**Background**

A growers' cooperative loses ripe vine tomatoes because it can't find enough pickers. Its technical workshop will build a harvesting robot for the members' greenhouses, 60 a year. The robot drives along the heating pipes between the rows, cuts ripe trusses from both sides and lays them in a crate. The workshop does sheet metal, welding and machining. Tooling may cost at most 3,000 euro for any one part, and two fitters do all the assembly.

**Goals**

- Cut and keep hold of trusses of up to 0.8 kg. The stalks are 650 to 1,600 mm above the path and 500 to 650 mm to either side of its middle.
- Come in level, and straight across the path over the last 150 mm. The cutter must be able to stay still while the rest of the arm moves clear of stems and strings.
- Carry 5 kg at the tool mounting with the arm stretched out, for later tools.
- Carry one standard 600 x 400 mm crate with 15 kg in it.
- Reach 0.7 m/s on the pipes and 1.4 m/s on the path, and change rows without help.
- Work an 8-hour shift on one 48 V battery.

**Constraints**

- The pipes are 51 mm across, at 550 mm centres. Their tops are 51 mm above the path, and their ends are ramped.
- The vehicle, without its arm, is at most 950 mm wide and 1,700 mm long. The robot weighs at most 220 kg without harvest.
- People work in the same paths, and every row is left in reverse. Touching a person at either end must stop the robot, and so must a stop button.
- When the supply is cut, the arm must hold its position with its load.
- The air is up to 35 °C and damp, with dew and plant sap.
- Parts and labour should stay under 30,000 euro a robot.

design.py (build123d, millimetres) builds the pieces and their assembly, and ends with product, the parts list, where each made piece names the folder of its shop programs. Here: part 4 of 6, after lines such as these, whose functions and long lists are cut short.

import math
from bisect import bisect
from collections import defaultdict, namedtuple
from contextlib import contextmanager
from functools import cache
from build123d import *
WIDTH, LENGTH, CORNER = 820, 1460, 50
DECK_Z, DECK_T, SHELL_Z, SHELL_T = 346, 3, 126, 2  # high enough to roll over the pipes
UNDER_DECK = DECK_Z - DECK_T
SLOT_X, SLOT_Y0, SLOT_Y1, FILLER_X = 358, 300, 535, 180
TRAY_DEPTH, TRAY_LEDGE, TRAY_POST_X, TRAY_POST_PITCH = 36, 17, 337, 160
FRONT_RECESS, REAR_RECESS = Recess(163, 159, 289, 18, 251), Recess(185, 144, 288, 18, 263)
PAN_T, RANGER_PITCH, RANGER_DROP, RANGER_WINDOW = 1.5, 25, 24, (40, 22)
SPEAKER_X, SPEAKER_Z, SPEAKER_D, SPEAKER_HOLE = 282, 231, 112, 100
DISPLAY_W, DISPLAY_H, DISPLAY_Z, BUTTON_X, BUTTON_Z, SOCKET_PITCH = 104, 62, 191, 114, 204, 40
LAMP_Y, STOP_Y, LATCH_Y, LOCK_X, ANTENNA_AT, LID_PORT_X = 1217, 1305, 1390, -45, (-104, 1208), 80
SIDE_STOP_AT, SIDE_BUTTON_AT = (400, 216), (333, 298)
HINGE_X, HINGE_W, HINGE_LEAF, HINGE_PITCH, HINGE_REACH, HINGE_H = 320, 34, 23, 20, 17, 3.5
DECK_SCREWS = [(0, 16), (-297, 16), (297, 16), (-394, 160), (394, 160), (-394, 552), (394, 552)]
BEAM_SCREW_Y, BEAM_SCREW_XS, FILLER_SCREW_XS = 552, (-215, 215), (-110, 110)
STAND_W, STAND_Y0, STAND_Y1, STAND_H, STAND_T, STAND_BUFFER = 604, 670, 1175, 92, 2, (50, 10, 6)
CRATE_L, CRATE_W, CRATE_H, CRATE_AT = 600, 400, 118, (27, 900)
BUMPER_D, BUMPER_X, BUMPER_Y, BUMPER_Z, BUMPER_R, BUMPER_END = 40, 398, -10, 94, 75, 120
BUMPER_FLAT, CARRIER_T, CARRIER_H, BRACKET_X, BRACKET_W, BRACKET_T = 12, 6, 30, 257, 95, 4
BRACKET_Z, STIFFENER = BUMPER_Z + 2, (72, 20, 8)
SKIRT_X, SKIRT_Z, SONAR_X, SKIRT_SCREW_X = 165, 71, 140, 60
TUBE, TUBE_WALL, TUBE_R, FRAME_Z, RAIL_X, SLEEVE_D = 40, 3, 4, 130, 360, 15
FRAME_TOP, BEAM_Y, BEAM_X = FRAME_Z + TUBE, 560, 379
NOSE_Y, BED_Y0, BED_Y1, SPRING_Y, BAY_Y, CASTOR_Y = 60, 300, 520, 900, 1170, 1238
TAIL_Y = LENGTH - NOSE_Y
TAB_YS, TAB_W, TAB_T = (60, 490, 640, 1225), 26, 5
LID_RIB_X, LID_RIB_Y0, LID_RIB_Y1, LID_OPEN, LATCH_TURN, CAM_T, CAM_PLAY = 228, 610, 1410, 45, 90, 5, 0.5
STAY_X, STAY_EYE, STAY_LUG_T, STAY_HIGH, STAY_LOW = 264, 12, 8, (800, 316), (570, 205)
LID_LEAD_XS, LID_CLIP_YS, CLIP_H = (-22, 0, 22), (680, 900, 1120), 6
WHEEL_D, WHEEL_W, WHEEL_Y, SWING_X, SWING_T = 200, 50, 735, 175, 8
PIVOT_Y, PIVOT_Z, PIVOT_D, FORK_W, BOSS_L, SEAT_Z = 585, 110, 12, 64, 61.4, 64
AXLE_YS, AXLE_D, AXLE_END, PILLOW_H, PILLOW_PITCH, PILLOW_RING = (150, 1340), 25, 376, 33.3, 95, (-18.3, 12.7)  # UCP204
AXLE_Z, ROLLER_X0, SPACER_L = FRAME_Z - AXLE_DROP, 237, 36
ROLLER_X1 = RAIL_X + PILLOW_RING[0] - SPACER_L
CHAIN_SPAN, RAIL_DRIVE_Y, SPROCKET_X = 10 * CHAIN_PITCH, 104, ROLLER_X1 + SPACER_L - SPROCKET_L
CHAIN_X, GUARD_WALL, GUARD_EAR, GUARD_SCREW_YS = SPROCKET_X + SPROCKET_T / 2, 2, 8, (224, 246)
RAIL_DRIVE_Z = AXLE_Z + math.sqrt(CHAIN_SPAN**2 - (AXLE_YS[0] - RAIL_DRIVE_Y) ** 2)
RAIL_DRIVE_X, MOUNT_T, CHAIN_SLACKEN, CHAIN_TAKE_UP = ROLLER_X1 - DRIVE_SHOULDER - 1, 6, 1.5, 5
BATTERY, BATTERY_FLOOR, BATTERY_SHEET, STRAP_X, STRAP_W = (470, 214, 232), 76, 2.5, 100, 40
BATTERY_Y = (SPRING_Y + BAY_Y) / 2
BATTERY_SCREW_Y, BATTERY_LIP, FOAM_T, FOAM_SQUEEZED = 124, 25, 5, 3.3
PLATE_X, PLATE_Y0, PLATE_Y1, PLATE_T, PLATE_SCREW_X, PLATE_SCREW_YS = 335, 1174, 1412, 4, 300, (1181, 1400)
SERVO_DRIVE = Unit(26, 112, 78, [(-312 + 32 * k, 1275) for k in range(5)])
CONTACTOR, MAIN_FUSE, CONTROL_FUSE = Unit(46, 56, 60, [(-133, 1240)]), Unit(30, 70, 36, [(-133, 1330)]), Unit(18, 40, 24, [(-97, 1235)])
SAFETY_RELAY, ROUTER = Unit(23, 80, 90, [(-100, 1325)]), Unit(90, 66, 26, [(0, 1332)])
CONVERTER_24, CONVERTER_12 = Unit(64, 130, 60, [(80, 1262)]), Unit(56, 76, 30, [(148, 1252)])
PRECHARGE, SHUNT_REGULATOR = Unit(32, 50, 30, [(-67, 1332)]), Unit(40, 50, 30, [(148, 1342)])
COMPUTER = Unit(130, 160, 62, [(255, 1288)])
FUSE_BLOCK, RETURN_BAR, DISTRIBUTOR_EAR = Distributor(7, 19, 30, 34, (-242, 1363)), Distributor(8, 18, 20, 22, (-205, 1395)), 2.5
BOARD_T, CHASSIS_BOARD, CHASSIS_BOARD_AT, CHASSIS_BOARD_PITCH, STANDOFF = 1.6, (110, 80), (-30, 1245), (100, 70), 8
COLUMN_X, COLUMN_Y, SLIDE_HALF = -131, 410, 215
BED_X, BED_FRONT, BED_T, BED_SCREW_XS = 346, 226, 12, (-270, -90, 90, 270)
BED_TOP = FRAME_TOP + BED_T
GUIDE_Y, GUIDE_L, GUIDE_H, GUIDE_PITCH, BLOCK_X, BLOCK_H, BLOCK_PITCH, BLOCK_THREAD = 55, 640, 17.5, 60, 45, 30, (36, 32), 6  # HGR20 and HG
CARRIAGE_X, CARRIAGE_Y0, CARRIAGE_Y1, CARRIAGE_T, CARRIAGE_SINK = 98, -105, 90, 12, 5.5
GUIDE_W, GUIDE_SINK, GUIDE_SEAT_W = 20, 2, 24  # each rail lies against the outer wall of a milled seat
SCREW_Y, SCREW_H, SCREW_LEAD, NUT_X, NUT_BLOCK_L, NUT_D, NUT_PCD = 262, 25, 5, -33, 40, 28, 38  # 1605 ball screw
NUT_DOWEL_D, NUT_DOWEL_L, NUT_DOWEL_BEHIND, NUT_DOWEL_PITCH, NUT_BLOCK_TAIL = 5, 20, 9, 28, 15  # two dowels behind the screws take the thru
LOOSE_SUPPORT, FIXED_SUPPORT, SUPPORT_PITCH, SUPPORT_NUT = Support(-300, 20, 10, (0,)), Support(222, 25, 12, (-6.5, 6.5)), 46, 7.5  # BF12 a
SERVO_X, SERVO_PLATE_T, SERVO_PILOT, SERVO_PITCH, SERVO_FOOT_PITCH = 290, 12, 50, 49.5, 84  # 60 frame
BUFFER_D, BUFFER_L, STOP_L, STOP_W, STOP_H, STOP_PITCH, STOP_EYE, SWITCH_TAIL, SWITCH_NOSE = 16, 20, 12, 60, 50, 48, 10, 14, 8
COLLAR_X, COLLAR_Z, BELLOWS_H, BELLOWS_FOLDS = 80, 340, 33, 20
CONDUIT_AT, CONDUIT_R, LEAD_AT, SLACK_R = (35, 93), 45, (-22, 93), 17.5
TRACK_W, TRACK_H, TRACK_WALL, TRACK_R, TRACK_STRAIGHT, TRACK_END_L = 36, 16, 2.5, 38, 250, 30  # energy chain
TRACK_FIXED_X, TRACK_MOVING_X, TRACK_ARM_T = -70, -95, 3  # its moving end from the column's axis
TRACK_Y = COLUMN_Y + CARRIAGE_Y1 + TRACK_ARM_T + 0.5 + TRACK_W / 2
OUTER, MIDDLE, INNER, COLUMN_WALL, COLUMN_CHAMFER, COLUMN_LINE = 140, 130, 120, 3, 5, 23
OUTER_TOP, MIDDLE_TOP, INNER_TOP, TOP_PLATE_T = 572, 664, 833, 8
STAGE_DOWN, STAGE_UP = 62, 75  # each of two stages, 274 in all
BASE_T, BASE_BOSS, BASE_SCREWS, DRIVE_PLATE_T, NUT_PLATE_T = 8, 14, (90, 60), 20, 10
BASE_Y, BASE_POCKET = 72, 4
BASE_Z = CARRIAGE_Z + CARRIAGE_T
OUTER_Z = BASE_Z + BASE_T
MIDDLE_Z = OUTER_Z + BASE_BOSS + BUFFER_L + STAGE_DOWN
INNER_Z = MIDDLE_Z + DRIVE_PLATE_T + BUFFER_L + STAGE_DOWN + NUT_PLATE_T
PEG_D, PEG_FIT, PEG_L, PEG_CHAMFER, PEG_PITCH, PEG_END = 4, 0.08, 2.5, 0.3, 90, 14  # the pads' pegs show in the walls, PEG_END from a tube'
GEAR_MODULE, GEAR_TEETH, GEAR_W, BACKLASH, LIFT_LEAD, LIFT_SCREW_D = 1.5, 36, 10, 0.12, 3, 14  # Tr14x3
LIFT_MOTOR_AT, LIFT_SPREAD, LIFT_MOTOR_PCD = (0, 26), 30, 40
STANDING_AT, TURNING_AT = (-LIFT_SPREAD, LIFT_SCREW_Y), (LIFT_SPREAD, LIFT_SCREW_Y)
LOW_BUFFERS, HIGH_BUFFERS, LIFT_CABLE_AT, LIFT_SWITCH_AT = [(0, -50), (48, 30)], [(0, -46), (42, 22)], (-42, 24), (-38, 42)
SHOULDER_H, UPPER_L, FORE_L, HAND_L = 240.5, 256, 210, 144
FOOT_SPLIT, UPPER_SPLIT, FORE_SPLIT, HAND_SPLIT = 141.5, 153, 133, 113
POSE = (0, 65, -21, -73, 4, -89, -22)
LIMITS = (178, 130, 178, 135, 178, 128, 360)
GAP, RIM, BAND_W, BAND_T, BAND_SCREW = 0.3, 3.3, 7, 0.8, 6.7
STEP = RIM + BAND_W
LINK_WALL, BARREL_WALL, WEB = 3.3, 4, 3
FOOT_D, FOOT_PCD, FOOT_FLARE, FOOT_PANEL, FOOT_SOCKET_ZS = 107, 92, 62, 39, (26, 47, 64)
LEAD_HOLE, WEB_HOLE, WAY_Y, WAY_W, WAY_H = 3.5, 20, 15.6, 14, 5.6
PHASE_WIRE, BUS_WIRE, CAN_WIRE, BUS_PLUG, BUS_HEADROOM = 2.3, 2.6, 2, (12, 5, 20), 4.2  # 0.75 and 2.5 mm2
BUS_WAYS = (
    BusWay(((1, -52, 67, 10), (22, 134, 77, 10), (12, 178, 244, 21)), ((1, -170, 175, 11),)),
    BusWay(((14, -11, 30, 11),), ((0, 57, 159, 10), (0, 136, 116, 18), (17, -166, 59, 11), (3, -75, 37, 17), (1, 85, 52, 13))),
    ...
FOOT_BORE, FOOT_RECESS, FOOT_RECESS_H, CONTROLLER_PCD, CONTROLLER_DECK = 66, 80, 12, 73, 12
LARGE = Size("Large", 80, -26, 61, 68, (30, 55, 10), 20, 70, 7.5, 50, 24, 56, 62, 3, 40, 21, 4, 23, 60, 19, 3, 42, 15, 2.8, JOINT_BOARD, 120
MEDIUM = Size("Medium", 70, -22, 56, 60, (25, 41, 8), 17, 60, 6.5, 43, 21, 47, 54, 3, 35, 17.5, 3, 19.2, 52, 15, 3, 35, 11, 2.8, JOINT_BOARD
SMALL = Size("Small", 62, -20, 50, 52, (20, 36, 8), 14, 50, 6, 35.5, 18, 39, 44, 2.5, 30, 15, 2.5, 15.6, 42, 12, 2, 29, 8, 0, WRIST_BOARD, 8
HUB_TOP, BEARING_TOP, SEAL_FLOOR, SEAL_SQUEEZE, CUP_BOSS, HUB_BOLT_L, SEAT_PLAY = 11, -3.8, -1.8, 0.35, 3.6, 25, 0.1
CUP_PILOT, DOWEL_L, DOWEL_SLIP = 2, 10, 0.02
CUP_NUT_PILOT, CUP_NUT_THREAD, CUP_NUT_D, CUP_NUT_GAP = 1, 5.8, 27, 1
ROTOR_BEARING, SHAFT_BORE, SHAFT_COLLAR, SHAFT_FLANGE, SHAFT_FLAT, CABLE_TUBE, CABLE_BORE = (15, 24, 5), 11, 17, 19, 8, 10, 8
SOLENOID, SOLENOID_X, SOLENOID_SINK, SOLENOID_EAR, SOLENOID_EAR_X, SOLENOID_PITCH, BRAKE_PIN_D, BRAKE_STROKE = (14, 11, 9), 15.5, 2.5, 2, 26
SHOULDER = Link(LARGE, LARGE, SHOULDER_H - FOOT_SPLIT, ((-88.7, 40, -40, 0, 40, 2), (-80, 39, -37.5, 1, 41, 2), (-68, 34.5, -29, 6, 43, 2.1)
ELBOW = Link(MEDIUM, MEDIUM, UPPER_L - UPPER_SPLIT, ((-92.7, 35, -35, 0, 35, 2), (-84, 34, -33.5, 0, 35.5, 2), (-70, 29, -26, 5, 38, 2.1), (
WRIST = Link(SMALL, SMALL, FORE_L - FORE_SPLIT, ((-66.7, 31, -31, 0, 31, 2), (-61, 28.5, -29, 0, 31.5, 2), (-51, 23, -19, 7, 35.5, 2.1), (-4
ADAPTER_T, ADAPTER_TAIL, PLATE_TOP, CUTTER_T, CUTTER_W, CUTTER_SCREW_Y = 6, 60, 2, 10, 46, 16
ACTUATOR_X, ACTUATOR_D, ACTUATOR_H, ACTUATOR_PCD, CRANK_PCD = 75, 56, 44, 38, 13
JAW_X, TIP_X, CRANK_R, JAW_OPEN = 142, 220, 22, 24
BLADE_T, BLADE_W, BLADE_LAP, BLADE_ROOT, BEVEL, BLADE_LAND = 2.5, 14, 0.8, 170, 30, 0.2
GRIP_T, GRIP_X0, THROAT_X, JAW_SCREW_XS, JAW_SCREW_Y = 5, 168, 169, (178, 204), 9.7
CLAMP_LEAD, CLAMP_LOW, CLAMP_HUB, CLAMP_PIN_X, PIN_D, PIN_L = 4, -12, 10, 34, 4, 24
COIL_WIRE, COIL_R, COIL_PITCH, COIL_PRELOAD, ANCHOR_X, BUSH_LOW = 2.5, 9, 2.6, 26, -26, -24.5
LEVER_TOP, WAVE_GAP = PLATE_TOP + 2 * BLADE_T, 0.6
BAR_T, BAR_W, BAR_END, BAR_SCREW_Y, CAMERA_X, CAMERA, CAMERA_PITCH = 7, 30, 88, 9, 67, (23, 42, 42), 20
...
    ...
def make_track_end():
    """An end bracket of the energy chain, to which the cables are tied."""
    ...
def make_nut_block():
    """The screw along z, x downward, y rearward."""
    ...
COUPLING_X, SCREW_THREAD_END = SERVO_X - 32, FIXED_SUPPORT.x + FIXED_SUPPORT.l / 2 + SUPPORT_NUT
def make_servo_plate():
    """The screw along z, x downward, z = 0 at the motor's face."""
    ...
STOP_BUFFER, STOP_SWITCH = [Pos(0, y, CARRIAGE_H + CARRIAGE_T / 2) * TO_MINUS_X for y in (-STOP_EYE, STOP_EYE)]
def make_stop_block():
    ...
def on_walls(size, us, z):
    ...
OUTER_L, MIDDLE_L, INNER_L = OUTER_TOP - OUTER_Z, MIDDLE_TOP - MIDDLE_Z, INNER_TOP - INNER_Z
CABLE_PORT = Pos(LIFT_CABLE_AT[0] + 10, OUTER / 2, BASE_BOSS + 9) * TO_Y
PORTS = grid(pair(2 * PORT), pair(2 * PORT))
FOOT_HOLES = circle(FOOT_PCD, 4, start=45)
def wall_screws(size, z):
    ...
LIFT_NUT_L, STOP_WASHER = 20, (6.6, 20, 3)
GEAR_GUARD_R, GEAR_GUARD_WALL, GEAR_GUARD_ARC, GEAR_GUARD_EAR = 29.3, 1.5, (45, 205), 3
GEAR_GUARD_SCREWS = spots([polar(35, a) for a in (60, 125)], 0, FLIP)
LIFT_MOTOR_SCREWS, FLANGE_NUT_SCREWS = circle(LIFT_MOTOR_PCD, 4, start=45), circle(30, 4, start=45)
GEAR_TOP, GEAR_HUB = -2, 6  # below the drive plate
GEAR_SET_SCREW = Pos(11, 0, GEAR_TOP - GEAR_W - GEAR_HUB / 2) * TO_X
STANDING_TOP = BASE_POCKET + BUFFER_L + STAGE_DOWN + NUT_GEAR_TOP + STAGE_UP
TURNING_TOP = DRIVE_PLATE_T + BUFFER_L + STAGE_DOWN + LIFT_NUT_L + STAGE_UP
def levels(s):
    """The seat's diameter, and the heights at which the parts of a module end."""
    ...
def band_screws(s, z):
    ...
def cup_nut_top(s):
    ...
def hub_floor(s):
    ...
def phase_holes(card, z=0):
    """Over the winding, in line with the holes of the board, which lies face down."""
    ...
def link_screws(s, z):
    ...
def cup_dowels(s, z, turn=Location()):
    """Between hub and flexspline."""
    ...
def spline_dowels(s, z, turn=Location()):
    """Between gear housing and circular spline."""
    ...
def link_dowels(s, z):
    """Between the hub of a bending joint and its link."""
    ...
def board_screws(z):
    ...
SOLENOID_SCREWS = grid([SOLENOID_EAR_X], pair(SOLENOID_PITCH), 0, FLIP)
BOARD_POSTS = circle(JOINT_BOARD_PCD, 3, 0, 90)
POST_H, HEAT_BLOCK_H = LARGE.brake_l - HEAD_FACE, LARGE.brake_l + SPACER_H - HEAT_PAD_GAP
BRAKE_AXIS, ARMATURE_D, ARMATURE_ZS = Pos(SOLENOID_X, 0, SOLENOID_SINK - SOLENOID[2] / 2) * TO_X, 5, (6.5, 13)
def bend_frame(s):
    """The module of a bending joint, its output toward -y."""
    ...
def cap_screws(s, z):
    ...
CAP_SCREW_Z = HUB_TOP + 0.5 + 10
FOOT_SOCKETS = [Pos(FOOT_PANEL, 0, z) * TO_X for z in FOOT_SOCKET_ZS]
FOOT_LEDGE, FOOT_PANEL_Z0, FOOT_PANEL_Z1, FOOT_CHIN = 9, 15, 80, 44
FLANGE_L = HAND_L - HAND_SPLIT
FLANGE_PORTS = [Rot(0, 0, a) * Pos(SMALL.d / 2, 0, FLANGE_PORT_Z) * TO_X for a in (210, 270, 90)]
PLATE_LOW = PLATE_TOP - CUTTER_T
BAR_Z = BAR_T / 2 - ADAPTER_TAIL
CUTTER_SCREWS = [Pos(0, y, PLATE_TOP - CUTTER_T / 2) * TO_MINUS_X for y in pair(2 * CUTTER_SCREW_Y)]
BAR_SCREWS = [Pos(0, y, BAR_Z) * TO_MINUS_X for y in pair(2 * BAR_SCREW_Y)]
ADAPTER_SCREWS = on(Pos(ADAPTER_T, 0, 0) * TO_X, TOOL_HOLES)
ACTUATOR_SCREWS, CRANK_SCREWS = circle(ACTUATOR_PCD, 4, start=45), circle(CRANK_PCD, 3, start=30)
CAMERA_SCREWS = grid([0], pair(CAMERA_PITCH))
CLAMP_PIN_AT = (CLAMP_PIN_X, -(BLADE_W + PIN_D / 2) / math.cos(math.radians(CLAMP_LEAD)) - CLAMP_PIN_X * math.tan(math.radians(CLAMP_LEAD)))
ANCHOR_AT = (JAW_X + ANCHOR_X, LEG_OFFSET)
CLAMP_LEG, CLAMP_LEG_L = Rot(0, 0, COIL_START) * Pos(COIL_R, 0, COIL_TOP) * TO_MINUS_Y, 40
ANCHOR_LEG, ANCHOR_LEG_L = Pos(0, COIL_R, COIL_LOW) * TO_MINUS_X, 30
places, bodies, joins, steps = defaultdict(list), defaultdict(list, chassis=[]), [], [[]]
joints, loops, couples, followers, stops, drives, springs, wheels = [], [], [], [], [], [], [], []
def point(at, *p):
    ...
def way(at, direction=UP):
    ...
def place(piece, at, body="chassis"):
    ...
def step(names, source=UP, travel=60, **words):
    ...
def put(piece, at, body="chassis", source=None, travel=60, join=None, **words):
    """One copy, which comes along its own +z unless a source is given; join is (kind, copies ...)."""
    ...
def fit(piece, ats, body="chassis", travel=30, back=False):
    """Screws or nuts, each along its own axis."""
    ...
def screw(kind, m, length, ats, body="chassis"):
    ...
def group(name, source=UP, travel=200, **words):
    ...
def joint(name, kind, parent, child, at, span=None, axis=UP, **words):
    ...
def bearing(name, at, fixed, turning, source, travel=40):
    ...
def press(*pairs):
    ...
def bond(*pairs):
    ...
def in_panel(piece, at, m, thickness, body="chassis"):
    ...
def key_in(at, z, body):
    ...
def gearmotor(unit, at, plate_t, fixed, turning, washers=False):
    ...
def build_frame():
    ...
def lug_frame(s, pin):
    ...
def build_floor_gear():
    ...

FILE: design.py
def build_rail_gear():
    for y, name in zip(AXLE_YS, ("front axle", "rear axle")):
        at = Pos(0, y, AXLE_Z) * TO_X
        fit("Pillow packer", grid(pair(2 * RAIL_X), [y], FRAME_Z), back=True)  # the frame lies on its back
        with group(name, DOWN, 110):
            put("Axle", at, name)
            for end in (at, at * FLIP):
                key_in(end, AXLE_KEY_ZS[0], name)
                roller = put("Rail roller", end * Pos(0, 0, ROLLER_X0), name, travel=160)
                put("Roller tyre", end * Pos(0, 0, ROLLER_X0), name, travel=160, join=("glue", roller))
                if end is at and name == "front axle":
                    put("Sprocket spacer", end * Pos(0, 0, ROLLER_X1), name, travel=90)
                    key_in(end, AXLE_KEY_ZS[1], name)
                    driven = put("Sprocket", end * Pos(0, 0, SPROCKET_X), name, travel=80)
                    screw("Set", 6, 6, [end * Pos(0, 0, SPROCKET_X) * SPROCKET_SCREW], name)  # all set screws have threadlocker
                else:
                    put("Axle spacer", end * Pos(0, 0, ROLLER_X1), name, travel=80)
                seat = end * Pos(0, 0, RAIL_X)
                step([place("Pillow block", Pos(*point(seat))), place("Pillow ring", seat, name)], way(end), 60)
                screw("Set", 5, 6, [seat * PILLOW_SCREW], name)
        for s in SIDES:
            screw("Cap", 10, 90, on(Pos(s * RAIL_X, y, AXLE_Z), PILLOW_BOLTS))
            fit("Nut M10", grid([s * RAIL_X], [y + k for k in pair(PILLOW_PITCH)], FRAME_TOP))
        joint(name, "hinge", "chassis", name, at)
    motor = RAIL_MOUNT * RAIL_SEAT * RAIL_DRIVE_TURN
    drive = gearmotor("Rail gearmotor", motor, MOUNT_T, "chassis", "rail drive", True)
    hub = motor * Pos(0, 0, SPROCKET_X - RAIL_DRIVE_X)
    driver = put("Sprocket", hub, "rail drive")
    screw("Set", 6, 6, [hub * SPROCKET_SCREW], "rail drive")
    start = (CHAIN_X, RAIL_DRIVE_Y, RAIL_DRIVE_Z)
    chain = put("Chain", Location(Plane(start, (0, AXLE_YS[0] - RAIL_DRIVE_Y, AXLE_Z - RAIL_DRIVE_Z), RIGHT)), in_place="wound")
    guard = Pos(CHAIN_X, AXLE_YS[0], AXLE_Z)
    put("Chain guard", guard, source=way(CHAIN_LEAN, DOWN), travel=230)
    put("Chain hood", guard, source=way(CHAIN_LEAN), travel=120)
    screw("Cap", 3, 12, on(guard, GUARD_SCREWS + HOOD_SCREWS))
    joint("rail drive", "hinge", "chassis", "rail drive", Pos(*point(motor)) * TO_X)
    couples.append({"follows": "front axle", "drive": "rail drive", "between": [driven, driver], "belt": chain})
    drives.append({"joint": "rail drive", "by": drive, "rated": 23, "peak": 68, "speed": 900, "brake": True})


def build_electrics():
    middle, z = Pos(0, BATTERY_Y, 0), FRAME_TOP + BATTERY_SHEET
    put("Battery tray", middle, travel=120)
    screw("Cap", 6, 16, on(middle, grid(TRAY_SCREW_XS[::3], pair(2 * BATTERY_SCREW_Y), z)))
    put("Battery", middle * Pos(0, 0, BATTERY_FLOOR + BATTERY_SHEET), travel=150)
    for at, side in zip(on(middle, grid(pair(2 * STRAP_X), [0])), ("left", "right")):
        with group(f"{side} strap", travel=160):
            strap = put("Battery strap", at)
            put("Battery pad", at * Pos(0, 0, BATTERY_TOP + FOAM_SQUEEZED - FOAM_T), source=DOWN, travel=160, join=("glue", strap))
    screw("Cap", 6, 20, on(middle, grid(pair(2 * STRAP_X), pair(2 * BATTERY_SCREW_Y), z + BATTERY_SHEET)))
    top = FRAME_TOP + PLATE_T
    with group("electrics"):
        plate = put("Electrics plate", Pos(0, TAIL_Y, FRAME_TOP))
        board = Pos(*CHASSIS_BOARD_AT, FRAME_TOP)
        press(*[(post, plate) for post in fit("Standoff", on(board, CHASSIS_BOARD_HOLES), back=True)])
        put("Chassis board", board * Pos(0, 0, STANDOFF))
        screw("Cap", 3, 6, on(board * Pos(0, 0, STANDOFF + BOARD_T), CHASSIS_BOARD_HOLES))
        for piece, unit in UNITS.items():
            fit(piece, spots(unit.places, top))
            screw("Cap", 4, 6, [at * hole for at in spots(unit.places, top) for hole in unit_screws(unit, 2)])
        for piece, bar in DISTRIBUTORS.items():
            put(piece, Pos(*bar.at, top))
            screw("Cap", 4, 6, on(Pos(*bar.at, top), distributor_screws(bar, DISTRIBUTOR_EAR)))
    screw("Cap", 6, 16, grid(pair(2 * PLATE_SCREW_X), PLATE_SCREW_YS, top))


def build_slide():
    bed, carriage, axis = Pos(0, COLUMN_Y, BED_TOP - GUIDE_SINK), Pos(COLUMN_X, COLUMN_Y, BASE_Z), Pos(0, SCREW_Y, BED_TOP + SCREW_H)
    put("Slide bed", Pos(0, COLUMN_Y, BED_TOP))
    screw("Flush", 6, 25, grid(BED_SCREW_XS, (BED_Y0, BED_Y1), BED_TOP))
    fit("Guide rail", on(bed, grid([0], pair(2 * GUIDE_Y))))
    screw("Cap", 5, 16, on(bed, grid(GUIDE_SCREW_XS, pair(2 * GUIDE_Y), GUIDE_H - 8.5)))
    for at in BLOCKS[::-1]:
        put("Guide block", Pos(COLUMN_X, 0) * bed * at, "carriage", LEFT, 300)
    holder = axis * Pos(COLUMN_X + NUT_X, 0) * TO_X
    flange = holder * Pos(0, 0, -NUT_BLOCK_L / 2)
    with group("ball screw", travel=80):
        spindle, nut = step([place("Ball screw", axis * TO_X, "slide screw"), place("Ball nut", flange, "carriage")])
        nut_block = put("Nut block", holder, "carriage", travel=460)
        screw("Cap", 5, 20, on(flange * Pos(0, 0, -10) * FLIP, NUT_SCREWS), "carriage")
        rings = [step([place(f"{end} support", axis * Pos(s.x, 0)), place(f"{end} support ring", axis * Pos(s.x, 0) * TO_X, "slide screw")], source)[1]
                 for end, s, source in (("Loose", LOOSE_SUPPORT, LEFT), ("Fixed", FIXED_SUPPORT, RIGHT))]
        press((rings[0], spindle))  # a push fit behind a circlip
        coupling = put("Coupling", axis * Pos(COUPLING_X, 0) * TO_X, "slide screw", travel=30, join=("clamp", spindle))
    screw("Cap", 6, 40, on(axis * Pos(0, 0, 7.5), SUPPORT_SCREWS))
    face = axis * Pos(SERVO_X, 0) * TO_X
    put("Servo plate", face, source=UP)
    screw("Cap", 5, 30, on(Pos(SERVO_X, SCREW_Y, BED_TOP + 22), SERVO_FOOT_SCREWS))
    servo = step([place("Servo case", face), place("Servo shaft", face, "slide screw")], RIGHT)
    joins.append([servo[1], coupling, "clamp"])
    screw("Cap", 4, 16, on(face * Pos(0, 0, 7), SERVO_SCREWS))
    plate = put("Carriage", carriage, "carriage")
    screw("Cap", 5, 12, [carriage * Pos(0, 0, -CARRIAGE_SINK) * at * hole for at in BLOCKS for hole in BLOCK_SCREWS], "carriage")
    screw("Cap", 5, 16, on(carriage * Pos(0, 0, -CARRIAGE_SINK), NUT_BLOCK_HOLES), "carriage")
    dowels(NUT_DOWEL_D, on(carriage * Pos(0, 0, -CARRIAGE_T - NUT_DOWEL_L / 2), NUT_DOWELS), nut_block, "carriage", UP, NUT_DOWEL_L)  # reamed through both once the nut runs free
    edge, fixed_end = carriage * Pos(TRACK_MOVING_X, CARRIAGE_Y1), Pos(TRACK_FIXED_X, TRACK_Y, BED_TOP)
    moving_end = Pos(COLUMN_X + TRACK_MOVING_X, TRACK_Y, BED_TOP + 2 * TRACK_R)
    put("Track arm", edge, "carriage", travel=180)
    screw("Cap", 4, 10, on(edge * Pos(0, TRACK_ARM_T), TRACK_ARM_SCREWS), "carriage")
    step([place("Track end", fixed_end), place("Track end", moving_end, "carriage")])
    screw("Flush", 3, 12, on(fixed_end * Pos(0, 0, TRACK_WALL), TRACK_END_SCREWS))
    screw("Flush", 3, 12, on(moving_end * Pos(0, 0, TRACK_WALL), TRACK_END_SCREWS), "carriage")
    fit("Locknut M3", on(moving_end * Pos(0, 0, -TRACK_ARM_T) * FLIP, TRACK_END_SCREWS), "carriage", 15)
    span = (-SLIDE_HALF - COLUMN_X, SLIDE_HALF - COLUMN_X)
    for at, end in zip(on(Pos(0, 0, BED_TOP), STOPS), span):
        put("Stop block", at)
        screw("Cap", 5, 60, on(at * Pos(0, 0, STOP_H), STOP_SCREWS))
        stops.append({"joint": "cross slide", "at": end, "between": [plate, put("Buffer", at * STOP_BUFFER, travel=15)]})
        put("Proximity switch", at * STOP_SWITCH, travel=20)
        put("Magnet", Pos(-end, 0) * at * STOP_SWITCH * Pos(0, 0, BUFFER_L) * FLIP, "carriage", travel=10, join=("glue", plate))
    joint("cross slide", "slide", "chassis", "carriage", carriage, span, RIGHT)
    joint("slide screw", "hinge", "chassis", "slide screw", face)
    couples.append({"follows": "slide screw", "drive": "cross slide", "ratio": -360 / SCREW_LEAD, "between": [spindle, nut], "unit": True})
    drives.append({"joint": "cross slide", "by": servo, "rated": 700, "peak": 2100, "speed": 150})


def guide_pads(tube, size, at, z, body, inside=False):
    """Pegged outside the foot of a tube, or inside its mouth, each with its shim on its pegs; the next tube keeps them in."""
    for wall in on(at, on_walls(size, [0], z)):
        seat = wall * Pos(0, 0, -COLUMN_WALL) * FLIP if inside else wall
        way_in = {"path": [[6 * v for v in way(seat)], [0, 0, 50]]} if inside else {}
        with group(f"pad {len(places['Guide pad']) + 1}", way(seat), 15, **way_in):
            put("Guide pad", seat, body, join=("press", tube))
            put("Pad shim", seat, body, way(seat, DOWN), 10)


def stop_washer(at, body):
    washer = put("Stop washer", at, body, travel=430)
    screw("Cap", 6, 16, [at * Pos(0, 0, STOP_WASHER[2])], body)  # with threadlocker
    return washer


def build_column():
    at = lambda z, xy=(0, 0): Pos(COLUMN_X + xy[0], COLUMN_Y + xy[1], z)
    mesh = lambda xy: Rot(0, 0, 2 * math.degrees(math.atan2(xy[1] - LIFT_MOTOR_AT[1], xy[0] - LIFT_MOTOR_AT[0])) + 180 + 180 / GEAR_TEETH)
    climber, spinner, pinion = at(MIDDLE_Z, STANDING_AT) * mesh(STANDING_AT), at(MIDDLE_Z, TURNING_AT) * mesh(TURNING_AT), at(MIDDLE_Z, LIFT_MOTOR_AT)
    floor, boss, mid, top = INNER_Z - NUT_PLATE_T, OUTER_Z + BASE_BOSS, "middle stage", "top stage"
    grub = GEAR_SET_SCREW * Pos(0, 0, -0.5)
    with group("column", travel=120):
        outer = put("Outer tube", at(OUTER_Z), "carriage")
        guide_pads(outer, OUTER, at(OUTER_Z), OUTER_L - PEG_END, "carriage", True)
        with group(mid, DOWN, 640):
            middle = put("Middle tube", at(MIDDLE_Z), mid)
            guide_pads(middle, MIDDLE, at(MIDDLE_Z), MIDDLE_L - PEG_END, mid, True)
            with group(top, DOWN, 520):
                inner = put("Inner tube", at(INNER_Z), top)
                nut_plate = put("Nut plate", at(floor), top, DOWN)
                screw("Flush", 5, 20, on(at(floor) * FLIP, PORTS), top)
                flange_nut = put("Flange nut", at(floor, TURNING_AT), top, DOWN)
                screw("Cap", 4, 12, on(at(floor - 5, TURNING_AT) * FLIP, FLANGE_NUT_SCREWS), top)
                put("Magnet", at(floor, LIFT_SWITCH_AT) * FLIP, top, travel=10, join=("glue", nut_plate))
                guide_pads(inner, INNER, at(INNER_Z), PEG_END, top)
            with group("lift drive", DOWN, 240):
                plate = put("Drive plate", at(MIDDLE_Z), mid)
                rings = bearing("Nut bearing", climber * Pos(0, 0, 2), mid, "nut gear", DOWN)
                nut_gear = put("Nut gear", climber, "nut gear", DOWN, 30)
                lift_nut = put("Lift nut", climber * Pos(0, 0, GEAR_TOP - GEAR_W), "nut gear", DOWN, 30)
                screw("Cap", 4, 10, on(climber * Pos(0, 0, GEAR_TOP - GEAR_W - 5) * FLIP, FLANGE_NUT_SCREWS), "nut gear")  # with threadlocker
                bond((rings[0], plate), (rings[1], nut_gear))
                rings = bearing("Screw bearing", spinner * Pos(0, 0, 7), mid, "lift screw", UP)
                turning = put("Turning screw", spinner, "lift screw")
                bond((rings[0], plate), (rings[1], turning))
                screw_gear = put("Lift gear", spinner, "lift screw", DOWN, 30)
                screw("Set", 4, 6, [spinner * grub], "lift screw")
                face = pinion * Pos(0, 0, DRIVE_PLATE_T)
                motor = step([place("Lift motor case", face, mid), place("Lift motor shaft", face, "lift pinion")])
                screw("Cap", 4, 20, on(pinion * Pos(0, 0, 6) * FLIP, LIFT_MOTOR_SCREWS), mid)
                motor_gear = put("Lift gear", pinion, "lift pinion", DOWN, 30)
                screw("Set", 4, 6, [pinion * grub], "lift pinion")
                put("Gear guard", pinion, mid, DOWN, 30)
                screw("Cap", 3, 8, [pinion * ear * Pos(0, 0, GEAR_GUARD_EAR) for ear in GEAR_GUARD_SCREWS], mid)
                high_buffers = fit("Buffer", [at(MIDDLE_Z + DRIVE_PLATE_T, xy) for xy in HIGH_BUFFERS], mid)
                put("Proximity switch", at(MIDDLE_Z + DRIVE_PLATE_T, LIFT_SWITCH_AT), mid)
            screw("Flush", 4, 10, on(at(MIDDLE_Z), wall_screws(MIDDLE, DRIVE_PLATE_T / 2)), mid)
            guide_pads(middle, MIDDLE, at(MIDDLE_Z), PEG_END, mid)
            high_stop = stop_washer(spinner * Pos(0, 0, TURNING_TOP), "lift screw")
        with group("column base", DOWN, 240):
            put("Column base", at(BASE_Z), "carriage")
            standing = put("Standing screw", at(boss - BASE_POCKET, STANDING_AT), "carriage")  # with high-strength threadlocker
            low_buffers = fit("Buffer", [at(boss, xy) for xy in LOW_BUFFERS], "carriage")
        screw("Flush", 4, 10, on(at(OUTER_Z), wall_screws(OUTER, BASE_BOSS / 2)), "carriage")
        low_stop = stop_washer(at(boss - BASE_POCKET + STANDING_TOP, STANDING_AT), "carriage")
        put("Column grommet", at(OUTER_Z) * CABLE_PORT, "carriage", travel=15)
        put("Top plate", at(INNER_TOP + TOP_PLATE_T), top)
        screw("Flush", 5, 20, on(at(INNER_TOP + TOP_PLATE_T), PORTS), top)
    span, turns = (-STAGE_DOWN, STAGE_UP), 360 / LIFT_LEAD
    joint("lower lift stage", "slide", "carriage", mid, at(MIDDLE_Z), span)
    joint("lift", "slide", mid, top, at(INNER_Z), span)
    for name, frame in (("nut gear", climber), ("lift screw", spinner), ("lift pinion", pinion)):
        joint(name, "hinge", mid, name, frame)
    couples.extend([{"follows": "lift screw", "drive": "lift", "ratio": turns, "between": [turning, flange_nut], "unit": True},
                    {"follows": "lift pinion", "drive": "lift screw", "ratio": -1, "between": [motor_gear, screw_gear]},
                    {"follows": "nut gear", "drive": "lift pinion", "ratio": -1, "between": [nut_gear, motor_gear]},
                    {"follows": "lower lift stage", "drive": "nut gear", "ratio": 1 / turns, "between": [standing, lift_nut], "unit": True}])
    stops.extend({"joint": name, "at": end, "between": list(two)} for name, end, two in (
        ("lower lift stage", span[0], (plate, low_buffers[0])), ("lower lift stage", span[1], (nut_gear, low_stop)),
        ("lift", span[0], (nut_plate, high_buffers[0])), ("lift", span[1], (flange_nut, high_stop))))
    drives.append({"joint": "lift", "by": motor, "rated": 800, "peak": 1600, "speed": 18, "brake": True})


def build_shell(end, frame, recess, top, tab_ys):
    shell = put(f"{end} shell", frame)
    put(f"{end} rim", frame * Pos(0, 0, top), join=("weld", shell))
    pan = put(f"{end} recess", frame, source=way(frame, AFT), join=("weld", shell))
    for y in tab_ys:
        for s in SIDES:
            put("Shell tab", Pos(s * RAIL_X, y, FRAME_TOP + TAB_T) * Rot(0, 0, 90 - 90 * s), source=(-s, 0, 0), join=("weld", shell))
    sensor = frame * on_end_wall(0, recess.sensor_z, recess.depth + PAN_T) * Rot(0, 0, 0 if recess is FRONT_RECESS else 180)
    put("Range sensor", sensor, source=way(sensor, DOWN))
    screw("Cap", 3, 6, on(frame, ranger_screws(recess)))
    return pan


def build_lid():
    """Turn the latch, and two gas springs lift the lid off the battery and electrics."""
    deck, latch = Pos(0, 0, DECK_Z), Pos(0, LATCH_Y, DECK_Z)
    with group("lid", turn={"at": [0, LENGTH, REAR_TOP], "axis": list(RIGHT), "angle": -0.4}, path=[[0, -14, 0], [0, 0, 120]]):
        lid = put("Lid", REAR * deck, "lid")
        skirt = put("Lid skirt", REAR * Pos(0, 0, UNDER_DECK), "lid", DOWN, join=("weld", lid))
        for s in SIDES:
            put("Lid rib", Pos(s * LID_RIB_X, (LID_RIB_Y0 + LID_RIB_Y1) / 2, UNDER_DECK - LID_RIB[1] / 2) * Rot(0, 0, 90), "lid", DOWN, join=("weld", lid))
            put("Lid lug", lug_frame(s, STAY_HIGH), "lid", DOWN, join=("weld", lid))
        press(*[(nut, lid) for nut in fit("Clinch nut", [Pos(0, 0, UNDER_DECK) * at * FLIP for at in LID_HINGE_HOLES], "lid")])
        with group("stand"):
            stand = put("Crate stand", Pos(0, STAND_Y, DECK_Z), "lid")
            for at in STAND_FEET:
                put("Stand foot", deck * at, "lid", DOWN, join=("weld", stand))
            pegs = on(Pos(*CRATE_AT, DECK_Z + STAND_H), CRATE_DRAINS)
            screw("Cap", 4, 10, pegs, "lid")
            fit("Locknut M4", [at * Pos(0, 0, -STAND_T) * FLIP for at in pegs], "lid")
        screw("Cap", 3, 6, [Pos(0, 0, UNDER_DECK) * at * hole * FLIP for at in STAND_FEET for hole in FOOT_SCREWS], "lid")
        put("Stand buffer", deck * Pos(-STAND_W / 2, STAND_Y1), "lid", join=("glue", lid))
        step([place(piece, Pos(0, LAMP_Y, DECK_Z), "lid") for piece in ("Lamp base", "Lamp lens", "Lamp top")])
        put("Panel nut M22", Pos(0, LAMP_Y, UNDER_DECK) * FLIP, "lid")
        in_panel("Stop button", Pos(0, STOP_Y, DECK_Z), 22, DECK_T, "lid")
        in_panel("Antenna", Pos(*ANTENNA_AT, DECK_Z), 12, DECK_T, "lid")
        for at in on(deck, LID_PORTS):
            put("Blanking plug", at, "lid", travel=15, join=("snap", lid))
        for at in grid(LID_LEAD_XS, LID_CLIP_YS, UNDER_DECK, FLIP * Rot(0, 0, 90)):
            put("Cable clip", at, "lid", travel=20, join=("glue", lid))
        *lock, _ = step([place("Latch housing", latch, "lid"), place("Latch handle", latch, "latch"), place("Latch key", latch * Pos(LOCK_X, 0), "latch")])
        put("Panel nut M22", latch * Pos(0, 0, -DECK_T) * FLIP, "lid")
        cam = latch * Pos(0, 0, -LATCH_DROP)
        put("Latch cam", cam, "latch", DOWN)
        put("Washer M5", cam * Pos(0, 0, -CAM_T) * FLIP, "latch")
        screw("Cap", 5, 8, [cam * Pos(0, 0, -CAM_T - 1) * FLIP], "latch")  # with threadlocker
    for s in SIDES:
        at = Pos(s * HINGE_X, HINGE_Y, DECK_Z)
        put("Hinge packer", at * Rot(0, 0, 180))
        step([place("Hinge pin leaf", at, "lid"), place("Hinge leaf", at * Rot(0, 0, 180))])
        screw("Flush", 3, 8, on(at, HINGE_SCREWS), "lid")
        screw("Flush", 3, 10, on(at * Rot(0, 0, 180), HINGE_SCREWS))
    # The gas springs are pinned from the inside with the hinged lid propped open, where they stand at their free length
    for s, side in zip(SIDES, ("left", "right")):
        high, low = Vector(s * STAY_X, *STAY_HIGH), Vector(s * STAY_X, *STAY_LOW)
        top, foot, tube, plunger = Location(Plane(high, RIGHT, low - high)), Location(Plane(low, RIGHT, high - low)), f"{side} gas spring", f"{side} gas spring rod"
        stay = step([place("Gas spring tube", top, tube), place("Gas spring rod", foot, plunger)], DOWN, 260)
        for at, body in ((high, "lid"), (low, "chassis")):
            put("Stay pin", Pos(at) * Rot(0, -90 * s, 0) * Pos(0, 0, STAY_EYE / 2), body, path=[[-170 * s, 0, 0], [0, 0, -330]])  # with threadlocker
        joint(tube, "hinge", "lid", tube, top, axis=RIGHT)
        joint(plunger, "slide", tube, plunger, top)
        loops.append({"between": [plunger, "chassis"], "at": list(low), "axis": list(RIGHT)})
    joint("latch", "hinge", "lid", "latch", latch, (0, LATCH_TURN), DOWN, holds_by=lock)
    joint("lid", "hinge", "chassis", "lid", Pos(0, HINGE_Y, DECK_Z + HINGE_H), (0, LID_OPEN), RIGHT, after={"latch": LATCH_TURN}, holds_by=stay)  # the crate is taken off first
    stops.extend([{"joint": "lid", "at": 0, "between": [skirt, "Rear shell-1"]}, {"joint": "lid", "at": LID_OPEN, "between": stay}])
    return stand

def build_covers():
    with group("rear shell", travel=260):
        pan = build_shell("Rear", REAR, REAR_RECESS, REAR_TOP, TAB_YS[2:])
        for s in SIDES:
            in_panel("Speaker", REAR * on_end_wall(s * SPEAKER_X, SPEAKER_Z), SPEAKER_HOLE, SHELL_T)
        button, socket = [REAR * on_end_wall(s * BUTTON_X, BUTTON_Z, REAR_RECESS.depth) for s in SIDES]
        in_panel("Power button", button, 22, PAN_T)
        put("Charge socket", socket, travel=50)
        screw("Cap", 3, 10, on(socket * Pos(0, 0, 3), SOCKET_SCREWS))
        fit("Locknut M3", on(socket * Pos(0, 0, -PAN_T) * FLIP, SOCKET_SCREWS))
        put("Display", REAR * on_end_wall(0, DISPLAY_Z, REAR_RECESS.depth), join=("snap", pan))
    screw("Cap", 6, 20, grid(pair(2 * RAIL_X), TAB_YS[2:], FRAME_TOP + TAB_T))
    deck, stand = Pos(0, 0, DECK_Z), build_lid()
    with group("front shell", travel=720):
        build_shell("Front", Location(), FRONT_RECESS, UNDER_DECK, TAB_YS[:2])
    screw("Cap", 6, 20, grid(pair(2 * RAIL_X), TAB_YS[:2], FRAME_TOP + TAB_T))
    for piece, at in (("Stop button", SIDE_STOP_AT), ("Reset button", SIDE_BUTTON_AT)):
        in_panel(piece, on_left_wall(*at), 22, SHELL_T)
    ledge = UNDER_DECK - TRAY_DEPTH + SHELL_T
    fit("Tray post", on(Pos(0, SLOT_Y, BED_TOP), TRAY_POSTS), travel=180)
    tray = put("Bellows tray", Pos(0, SLOT_Y, UNDER_DECK), travel=560)
    screw("Cap", 6, 10, on(Pos(0, SLOT_Y, ledge), TRAY_POSTS))
    put("Front deck", deck, travel=560)
    put("Deck filler", deck * Pos(0, BEAM_SCREW_Y))
    screw("Flush", 3, 6, on(deck, spots(DECK_SCREWS) + grid(BEAM_SCREW_XS + FILLER_SCREW_XS, [BEAM_SCREW_Y])))
    base = Pos(COLUMN_X, COLUMN_Y, OUTER_Z)
    with group("collar", travel=640):
        collar = put("Column collar", base, "carriage")
        in_panel("Conduit gland", Pos(COLUMN_X, COLUMN_Y, COLLAR_Z) * Pos(*CONDUIT_AT), 22, SHELL_T, "carriage")
        put("Collar grommet", Pos(COLUMN_X, COLUMN_Y, COLLAR_Z) * Pos(*LEAD_AT), "carriage", travel=15)
    screw("Cap", 6, 20, on(base * Pos(0, 0, SHELL_T), BASE_HOLES), "carriage")
    for s, piece in zip(SIDES, ("Left bellows", "Right bellows")):
        put("Cable clip", Pos(COLUMN_X + 42 * s, COLUMN_Y - CLIP_Y, COLLAR_Z), "carriage", join=("glue", collar))
        put(piece, Pos(s * SLOT_X, SLOT_Y, ledge) * Rot(0, 0, 90 + 90 * s), join=("glue", tray, collar))  # self-adhesive hook-and-loop tape, so that it comes off
    with group("skirt", DOWN, 80):
        put("Sensor skirt", Location())
        for s in SIDES:
            in_panel("Sonar", Pos(s * SONAR_X, NOSE_Y + 2, SKIRT_Z) * FLIP, 18, SHELL_T)
    screw("Cap", 6, 16, grid(pair(2 * SKIRT_SCREW_X), [NOSE_Y], FRAME_Z - SHELL_T, FLIP))
    for end, at in (("front", Location()), ("rear", REAR)):  # every row is left in reverse
        with group(f"{end} bumper", path=[[0, 0, -5], way(at, (0, -160, 0))]):
            carrier = put("Bumper carrier", at * Pos(0, 0, BUMPER_Z))
            for s in SIDES:
                bracket = put("Bumper bracket", at * Pos(s * BRACKET_X, 0), source=way(at, AFT), join=("weld", carrier))
                put("Bracket stiffener", at * Pos(s * (BRACKET_X - (BRACKET_W - STIFFENER[0]) / 2), CARRIER_Y + CARRIER_T, BRACKET_Z + BRACKET_T), join=("weld", carrier, bracket))
            put("Bumper", at * Pos(0, 0, BUMPER_Z), source=way(at, FORE), travel=160, join=("glue", carrier))
        screw("Cap", 6, 16, on(at, grid(BRACKET_SCREW_XS, [NOSE_Y], FRAME_Z - BRACKET_T, FLIP)))
    put("Crate", Pos(*CRATE_AT, DECK_Z + STAND_H), "lid", join=("rests", stand))


CLIP_Y = 90
FOOT = Pos(COLUMN_X, COLUMN_Y, INNER_TOP + TOP_PLATE_T)
LINK_FRAMES = [FOOT]
for length, angle, bends in zip((SHOULDER_H, 0, UPPER_L, 0, FORE_L, 0, HAND_SPLIT), POSE, (0, 1) * 4):
    LINK_FRAMES.append(LINK_FRAMES[-1] * Pos(0, 0, length) * (Rot(0, angle, 0) if bends else Rot(0, 0, angle)))
LINK_BODIES = ("top stage", "shoulder", "upper arm", "elbow", "forearm", "wrist", "hand", "tool")
JOINT_NAMES = ("J1 base", "J2 shoulder", "J3 upper arm roll", "J4 elbow", "J5 forearm roll", "J6 wrist", "J7 tool roll")
JOINT_SIZES = (LARGE, LARGE, MEDIUM, MEDIUM, SMALL, SMALL, SMALL)
MODULES = [LINK_FRAMES[k] * (bend_frame(s) if k % 2 else Pos(0, 0, (FOOT_SPLIT, UPPER_SPLIT, FORE_SPLIT, HAND_SPLIT)[k // 2])) for k, s in enumerate(JOINT_SIZES)]
TOOL = LINK_FRAMES[7] * Pos(0, 0, FLANGE_L) * Rot(0, 0, 180) * TO_MINUS_X


def dowels(d, ats, host, body, source, length=DOWEL_L):
    pins = step([place(f"Dowel {d}x{length}", at, body) for at in ats], source, 20 + length)
    press(*[(pin, host) for pin in pins])
    return pins


def bent(at, bends):
    """The places along a lead that leaves a place along its z axis."""
    marks = [at]
    for straight, side, angle, r in bends:
        count = math.ceil(angle / 60)
        marks += [marks[-1] * Pos(0, 0, straight)] * bool(straight)
        for _ in range(count):
            marks.append(marks[-1] * Rot(0, 0, side) * Pos(r, 0) * Rot(0, angle / count, 0) * Pos(-r, 0) * Rot(0, 0, -side))
    return marks


def bus_loop(k):
    """The service loop before module k, in the frame of its link: from the foot's socket, a roll joint's hub or the passage from a cap."""
    before = JOINT_SIZES[k - 1]
    if not k:
        start = Location(Plane((FOOT_PANEL - 5, 0, FOOT_SOCKET_ZS[0]), AFT, LEFT))
    elif k % 2:
        start = Pos(0, 0, hub_floor(before) - (SHOULDER, ELBOW, WRIST)[k // 2].reach)
    else:
        start = Pos(0, before.split - WAY_Y, levels(before).seat / 2 + 4)
    return bent(start, BUS_WAYS[k].loop)


def bus_plug(k):
    return bus_loop(k)[-1] * Pos(0, 0, BUS_PLUG[2] / 2)


def press_star(name, at, rotor_body, shaft):
    """Star and tolerance ring are pressed on together, while the shaft's bare front end stands on the anvil."""
    with group(name + " star", way(at, DOWN), 20):
        star = put("Brake disc", at, rotor_body)
        put("Slip sleeve", at, rotor_body, travel=10, join=("press", star, shaft))


def build_brake(name, at, fixed):
    """To release it, the motor lifts the star off the pin and the solenoid pulls that in."""
    solenoid = step([place("Brake body", at, fixed), place("Brake pin", at * BRAKE_AXIS, name)], way(at, DOWN), 20)
    screw("Cap", 2, 5, on(at * Pos(0, 0, -SOLENOID_EAR), SOLENOID_SCREWS), fixed)
    joint(name, "slide", fixed, name, at * BRAKE_AXIS, (0, BRAKE_STROKE), DOWN, holds_by=solenoid)
    stops.extend({"joint": name, "at": end, "between": solenoid} for end in (0, BRAKE_STROKE))


def build_module(k):
    """Every screw of a module and of its links has threadlocker."""
    s, fixed, out, name, at = JOINT_SIZES[k], LINK_BODIES[k], LINK_BODIES[k + 1], JOINT_NAMES[k], MODULES[k]
    z, rotor_body, back = levels(s), name[:2] + " rotor", way(at, DOWN)
    turned = at * Rot(0, 0, 30 - POSE[k] if k % 2 else POSE[k])
    face, brake = at * Pos(0, 0, z.plate), name[:2] + " brake"
    sized = lambda piece: f"{s.name} {piece}"
    with group(name, way(at), 90):
        housing = put(sized("gear housing"), at, fixed)
        bearing(sized("output bearing"), at * Pos(0, 0, z.bearing), fixed, out, back)
        put(sized("seal"), at, fixed, travel=15, join=("press", housing))  # pushed into its groove by hand
        hub = put(sized("hub"), turned, out, travel=30)
        put(sized("shim"), at, fixed, back, 30)
        put(sized("clamp ring"), at, fixed, back, 30)  # the long screws clamp the outer ring through it and the shim, the hub's screws the inner
        dowels(s.hub_bolt, on(turned, cup_dowels(s, cup_nut_top(s) + 0.2)), hub, out, back)
        dowels(s.bolt, on(at, spline_dowels(s, z.gear_top - 4)), housing, fixed, back)
        spline, cup = step([place(sized("circular spline"), at, fixed), place(sized("flexspline"), turned, out)], back, 30)
        put(sized("cup nut"), turned, out, back, 40)
        screw("Cap", s.hub_bolt, HUB_BOLT_L, on(turned, circle(s.hub_pcd, 6, hub_floor(s))), out)
        with group(f"{name} motor", back, 40):  # the wave generator is fixed on its shaft first, and turned as it enters the cup
            case = put(sized("motor housing"), at, fixed)
            motor = step([place(sized("stator"), at, fixed), place(sized("rotor"), at, rotor_body)], back, 50)
            shaft = put(sized("rotor shaft"), at, rotor_body)
            rear = bearing("Rotor bearing", at * Pos(0, 0, z.end + 0.7 - ROTOR_BEARING[2]), fixed, rotor_body, back)
            plate = put(sized("end plate"), at, fixed, back, 30)
            for hole in phase_holes(s.card, z.plate):
                put("Short lead sleeve" if s.brake_l else "Lead sleeve", at * hole, fixed, back, 10, ("press", plate))
            if s.brake_l:
                press_star(brake, face, rotor_body, shaft)
            wave = put(sized("wave generator"), at, rotor_body, travel=20)
            front = bearing("Rotor bearing", at * Pos(0, 0, z.gear_top + CUP_NUT_GAP), out, rotor_body, way(at))
        screw("Cap", s.bolt, s.bolt_l, on(at, circle(s.pcd, 6, z.plate, 30, FLIP)), fixed)
        if s.brake_l:
            build_brake(brake, face, fixed)
            bridge = put("Heat block", face, fixed, back, 20)  # on thermal paste
            for hole in phase_holes(s.card):
                put("Block sleeve", face * hole, fixed, back, 12, ("press", bridge))
            put("Heat pad", face * Pos(0, 0, -HEAT_BLOCK_H), fixed, back, 15, ("glue", bridge))  # self-adhesive
            put("Board post", face * BOARD_POSTS[0], fixed, back, 15)
        else:
            put("Board spacer", face, fixed, back, 15)
        tube = put(sized("cable tube"), turned, out, travel=90, join=("glue", hub))
        encoder = step([place(piece, frame * Pos(0, 0, z.brake), body) for piece, frame, body in (("Motor encoder ring", at, rotor_body), ("Output encoder ring", turned, out), ("Encoder head", at, fixed))], back, 15)
        put(s.card.piece, at * Pos(0, 0, z.board) * FLIP, fixed, travel=15)
        screw("Cap", 2, 14 if s.brake_l else 12, on(at, board_screws(z.board - BOARD_T)), fixed)
        if k % 2:
            dowels(s.hub_bolt, on(turned, link_dowels(s, HUB_TOP + WEB - DOWEL_L)), hub, out, way(at))
    press((front[1], shaft), (rear[1], shaft))  # ground to k5
    bond((rear[0], plate), (wave, shaft), (motor[0], case), (motor[1], shaft), (encoder[0], shaft), (encoder[1], tube))
    axis = DOWN if k % 2 else UP
    joint(name, "hinge", fixed, out, at, (-LIMITS[k] - POSE[k], LIMITS[k] - POSE[k]), axis)
    joint(rotor_body, "hinge", fixed, rotor_body, at, None, axis)
    couples.append({"follows": rotor_body, "drive": name, "ratio": -s.ratio, "between": [wave, cup], "unit": True})
    drives.append({"joint": name, "by": motor, "rated": s.torque, "peak": s.peak, "speed": s.speed, "brake": bool(s.brake_l)})
    return turned


def band(s, at, z, body, link):
    """Six radial screws, and the rubber ring that hides them."""
    screw("Flush", 2.5, 8, on(at, band_screws(s, z * BAND_SCREW)), body)
    put(f"{s.name} band", at * Pos(0, 0, RIM if z > 0 else -STEP), body, join=("press", link), in_place="opened")  # held by its own stretch


def fit_module(k, link):
    hub = build_module(k)
    band(JOINT_SIZES[k], MODULES[k], -1, LINK_BODIES[k], link)
    return hub


def fit_roll_module(k, link):
    """The plug is joined outside the link's mouth; one turn of the module on its way in lays the service loop under it."""
    at, frame = bus_plug(k), LINK_FRAMES[k]
    put("Bus plug", frame * at, LINK_BODIES[k], path=[way(frame, (-at.position.X, -at.position.Y, 20)), way(frame, (0, 0, 110))])
    return fit_module(k, link)


def build_arm():
    top = LINK_BODIES[0]
    with group("foot"):
        link = put("Arm foot", FOOT, top)
        put("Arm controller", FOOT * Pos(0, 0, FOOT_RECESS_H), top, DOWN, 70)
        screw("Cap", 3, 6, on(FOOT, circle(CONTROLLER_PCD, 3, FOOT_RECESS_H - BOARD_T, 60, FLIP)), top)
        for piece, at in zip(("Power plug", "Signal plug", "Signal plug"), FOOT_SOCKETS):
            put(piece, FOOT * at, top, travel=20)
    screw("Cap", 5, 16, on(FOOT * Pos(0, 0, FOOT_LEDGE), FOOT_HOLES), top)
    for k, barrel, limb in ((1, "Shoulder", "Upper arm"), (3, "Elbow", "Forearm"), (5, "Wrist", "Hand")):
        s, body, roll = JOINT_SIZES[k], LINK_BODIES[k + 1], fit_roll_module(k - 1, link)
        put("Bus plug", LINK_FRAMES[k] * bus_plug(k), LINK_BODIES[k], way(roll))  # joined under the neck's mouth, before that is set on the hub
        with group(LINK_BODIES[k], way(roll), 70):
            link = put(barrel, LINK_FRAMES[k], LINK_BODIES[k])
            hub = fit_module(k, link)
        band(JOINT_SIZES[k - 1], roll, 1, LINK_BODIES[k], link)
        link = put(limb, LINK_FRAMES[k + 1], body, way(hub), 40)
        screw("Cap", 3, 8, on(hub, link_screws(s, HUB_TOP + WEB)), body)
        put("Bus sleeve", LINK_FRAMES[k + 1] * Pos(0, s.split - WAY_Y, s.cap / 2 - 6), body, join=("press", link), in_place="threaded")
        cap = hub * Rot(0, 0, -30)
        put(f"{s.name} cap", cap, body, travel=20)
        screw("Cap", 2.5, 10, on(cap, cap_screws(s, CAP_SCREW_Z)), body)
    roll = fit_roll_module(6, link)
    band(SMALL, roll, 1, "tool", put("Tool flange", LINK_FRAMES[7], "tool", way(roll), 40))
    for piece, at in zip(("Tool plug", "Blue button", "Green button"), FLANGE_PORTS):
        put(piece, LINK_FRAMES[7] * at, "tool", travel=20)


def build_cutter():
    out, down = way(TOOL, RIGHT), way(TOOL, DOWN)
    at = lambda x, y, z: TOOL * Pos(x, y, z)
    with group("cutter frame", out):
        put("Tool adapter", TOOL, "tool")
        plate = put("Cutter plate", TOOL, "tool", out)
        screw("Flush", 4, 16, on(TOOL, CUTTER_SCREWS), "tool")
    screw("Cap", 4, 12, on(TOOL, ADAPTER_SCREWS), "tool")
    face, shear = at(ACTUATOR_X, 0, PLATE_LOW), at(JAW_X, 0, PLATE_TOP + BLADE_T)
    actuator = step([place("Actuator case", face, "tool"), place("Actuator output", face, "crank")], down, 30)
    screw("Flush", 3, 16, on(at(ACTUATOR_X, 0, PLATE_TOP), ACTUATOR_SCREWS), "tool")
    crank = at(ACTUATOR_X, 0, LEVER_TOP)
    put("Crank", crank, "crank")
    screw("Flush", 3, 8, on(crank, CRANK_SCREWS), "crank")
    put("Fixed blade", shear * FLIP, "tool", way(TOOL))
    screw("Flush", 3, 8, on(TOOL, grid(JAW_SCREW_XS, [JAW_SCREW_Y], PLATE_TOP + BLADE_T)), "tool")
    pad, pivot = lambda s: at((GRIP_X0 + TIP_X) / 2, s * GRIP_T, PLATE_TOP - CUTTER_T / 2) * Rot(90 * s, 0, 0), at(JAW_X, 0, 0)
    pads = [put("Grip pad", pad(1), "tool", travel=20, join=("glue", plate))]
    dowels(PIN_D, [at(*ANCHOR_AT, -PIN_L)], plate, "tool", down, PIN_L)
    moving_blade = put("Moving blade", shear, "jaw")
    put("Wave washer", at(JAW_X, 0, LEVER_TOP), "tool")
    put("Jaw pivot", at(JAW_X, 0, LEVER_TOP + WAVE_GAP), "tool")
    with group("clamp", down, 40):
        jaw = put("Clamp jaw", pivot, "clamp")
        pin, = dowels(PIN_D, [pivot * Pos(*CLAMP_PIN_AT, LEVER_TOP - PIN_L)], jaw, "clamp", way(TOOL), PIN_L)
        pads.append(put("Grip pad", pad(-1), "clamp", travel=20, join=("glue", jaw)))
    spring = put("Clamp spring", pivot, "tool", down, 40)
    put("Clamp bush", pivot, "tool", down, 40)
    put("Locknut M5", at(JAW_X, 0, BUSH_LOW) * FLIP, "tool")  # sets how hard the washer presses blade on blade
    put("Push link", at(ACTUATOR_X, CRANK_R, LEVER_TOP + 3.1), "push link")
    for piece, x, body in (("Crank pin", ACTUATOR_X, "crank"), ("Jaw pin", JAW_X, "jaw")):
        put(piece, at(x, CRANK_R, LEVER_TOP + 3.2), body, travel=20)  # with threadlocker
    put("Locknut M3", shear * Pos(0, CRANK_R) * FLIP, "jaw", travel=20)
    with group("camera", down, 60):
        bar = put("Camera bar", at(0, 0, BAR_Z), "tool")
        put("Camera", at(CAMERA_X, 0, -ADAPTER_TAIL), "tool", down)
        screw("Flush", 3, 10, on(at(CAMERA_X, 0, BAR_T - ADAPTER_TAIL), CAMERA_SCREWS), "tool")
        put("Tool connector", at(27, 5, BAR_T - ADAPTER_TAIL), "tool", join=("glue", bar))
    screw("Cap", 3, 12, on(TOOL, BAR_SCREWS), "tool")
    joint("cutter", "hinge", "tool", "crank", crank, (0, JAW_OPEN), DOWN)
    joint("jaw", "hinge", "tool", "jaw", shear, None, DOWN)
    joint("clamp", "hinge", "tool", "clamp", shear, (0, JAW_OPEN - CLAMP_LEAD), DOWN)
    followers.append({"joint": "clamp", "between": [pin, moving_blade], "toward": -1})
    stops.append({"joint": "clamp", "at": 0, "between": pads})
    springs.append({"copy": spring, "from": ["tool", point(pivot * ANCHOR_LEG, 0, 0, ANCHOR_LEG_L)], "to": ["clamp", point(pivot * CLAMP_LEG, 0, 0, CLAMP_LEG_L)]})
    joint("push link", "hinge", "crank", "push link", crank * Pos(0, CRANK_R))
    loops.append({"between": ["push link", "jaw"], "at": point(TOOL, JAW_X, CRANK_R, LEVER_TOP), "axis": way(TOOL)})
    drives.append({"joint": "cutter", "by": actuator, "rated": 3, "peak": 6, "speed": 300})


for build in (build_frame, build_rail_gear, build_floor_gear, build_electrics, build_slide, build_column, build_covers, build_arm, build_cutter):
    build()


def copies(piece, shape):
    return [at * shape for at in places[piece]]


if __name__ == "__main__":
    assembly = Compound(children=[
        *copies("Side rail", make_side_rail()),  # Side rail
        *copies("Nose member", make_nose_member()),  # Nose member
        *copies("Bed member", make_bed_member()),  # Bed member
        *copies("Spring member", make_spring_member()),  # Spring member
        *copies("Bay member", make_bay_member()),  # Bay member
        *copies("Castor member", make_castor_member()),  # Castor member
        *copies("Tail member", make_tail_member()),  # Tail member
        *copies("Post", make_post()),  # Post
        *copies("Deck beam", make_deck_beam()),  # Deck beam
        *copies("Castor pad", make_castor_pad()),  # Castor pad
        *copies("Frame sleeve", make_frame_sleeve()),  # Frame sleeve
        *copies("Pivot lug", make_pivot_lug()),  # Pivot lug
        *copies("Frame lug", make_frame_lug()),  # Frame lug
        *copies("Swing arm", make_swing_arm()),  # Swing arm
        *copies("Pivot boss", make_pivot_boss()),  # Pivot boss
        *copies("Spring seat", make_spring_seat()),  # Spring seat
        *copies("Rivet nut", make_rivet_nut()),  # Rivet nut
        *copies("Castor plate", make_castor_plate()),  # Castor plate
        *copies("Castor fork", make_castor_fork()),  # Castor fork
        *copies("Castor wheel", make_castor_wheel()),  # Castor wheel
        *copies("Gearmotor case", make_gearmotor_case()),  # Gearmotor case
        *copies("Gearmotor shaft", make_gearmotor_shaft()),  # Gearmotor shaft
        *copies("Rail gearmotor case", make_rail_gearmotor_case()),  # Rail gearmotor case
        *copies("Rail gearmotor shaft", make_gearmotor_shaft()),  # Rail gearmotor shaft
        *copies("Drive wheel", make_drive_wheel()),  # Drive wheel
        *copies("Wheel washer", make_ring(6.6, 30, 0, 3)),  # Wheel washer
        *copies("Key", make_key()),  # Key
        *copies("Pivot bush", make_pivot_bush()),  # Pivot bush
        *copies("Pivot screw", make_shoulder_screw(PIVOT_D, FORK_W + 2 * SWING_T, 10, 16)),  # Pivot screw
        *copies("Wheel spring", make_wheel_spring()),  # Wheel spring
        *copies("Axle", make_axle()),  # Axle
        *copies("Rail roller", make_rail_roller()),  # Rail roller
        *copies("Roller tyre", make_roller_tyre()),  # Roller tyre
        *copies("Axle spacer", make_axle_spacer()),  # Axle spacer
        *copies("Sprocket spacer", make_sprocket_spacer()),  # Sprocket spacer
        *copies("Chain guard", make_chain_guard()),  # Chain guard
        *copies("Chain hood", make_chain_hood()),  # Chain hood
        *copies("Pillow block", make_pillow_block()),  # Pillow block
        *copies("Pillow ring", make_pillow_ring()),  # Pillow ring
        *copies("Pillow packer", make_pillow_packer()),  # Pillow packer
        *copies("Sprocket", make_sprocket()),  # Sprocket
        *copies("Chain", make_chain()),  # Chain
        *copies("Rail drive mount", make_rail_drive_mount()),  # Rail drive mount
        *copies("Battery tray", make_battery_tray()),  # Battery tray
        *copies("Battery strap", make_battery_strap()),  # Battery strap
        *copies("Battery", make_battery()),  # Battery
        *copies("Battery pad", make_battery_pad()),  # Battery pad
        *copies("Electrics plate", make_electrics_plate()),  # Electrics plate
        *copies("Chassis board", make_chassis_board()),  # Chassis board
        *copies("Standoff", make_ring(3, 4.2, 0, STANDOFF)),  # Standoff
        *copies("Servo drive", make_unit(SERVO_DRIVE, 2, signals=True)),  # Servo drive
        *copies("Contactor", make_unit(CONTACTOR, studs=True)),  # Contactor
        *copies("Main fuse", make_unit(MAIN_FUSE, studs=True)),  # Main fuse
        *copies("Control fuse", make_unit(CONTROL_FUSE, studs=True)),  # Control fuse
        *copies("Fuse block", make_distributor(FUSE_BLOCK)),  # Fuse block

        *copies("Return bar", make_distributor(RETURN_BAR)),  # Return bar
        *copies("Safety relay", make_unit(SAFETY_RELAY, signals=True)),  # Safety relay
        *copies("Precharge module", make_unit(PRECHARGE, signals=True)),  # Precharge module
        *copies("Router", make_unit(ROUTER)),  # Router
        *copies("Converter 24 V", make_unit(CONVERTER_24, 7)),  # Converter 24 V
        *copies("Shunt regulator", make_unit(SHUNT_REGULATOR, 4)),  # Shunt regulator
        *copies("Converter 12 V", make_unit(CONVERTER_12, 6)),  # Converter 12 V
        *copies("Computer", make_unit(COMPUTER, 11)),  # Computer
        *copies("Slide bed", make_slide_bed()),  # Slide bed
        *copies("Carriage", make_carriage()),  # Carriage
        *copies("Nut block", make_nut_block()),  # Nut block
        *copies("Servo plate", make_servo_plate()),  # Servo plate
        *copies("Stop block", make_stop_block()),  # Stop block
        *copies("Track arm", make_track_arm()),  # Track arm
        *copies("Track end", make_track_end()),  # Track end
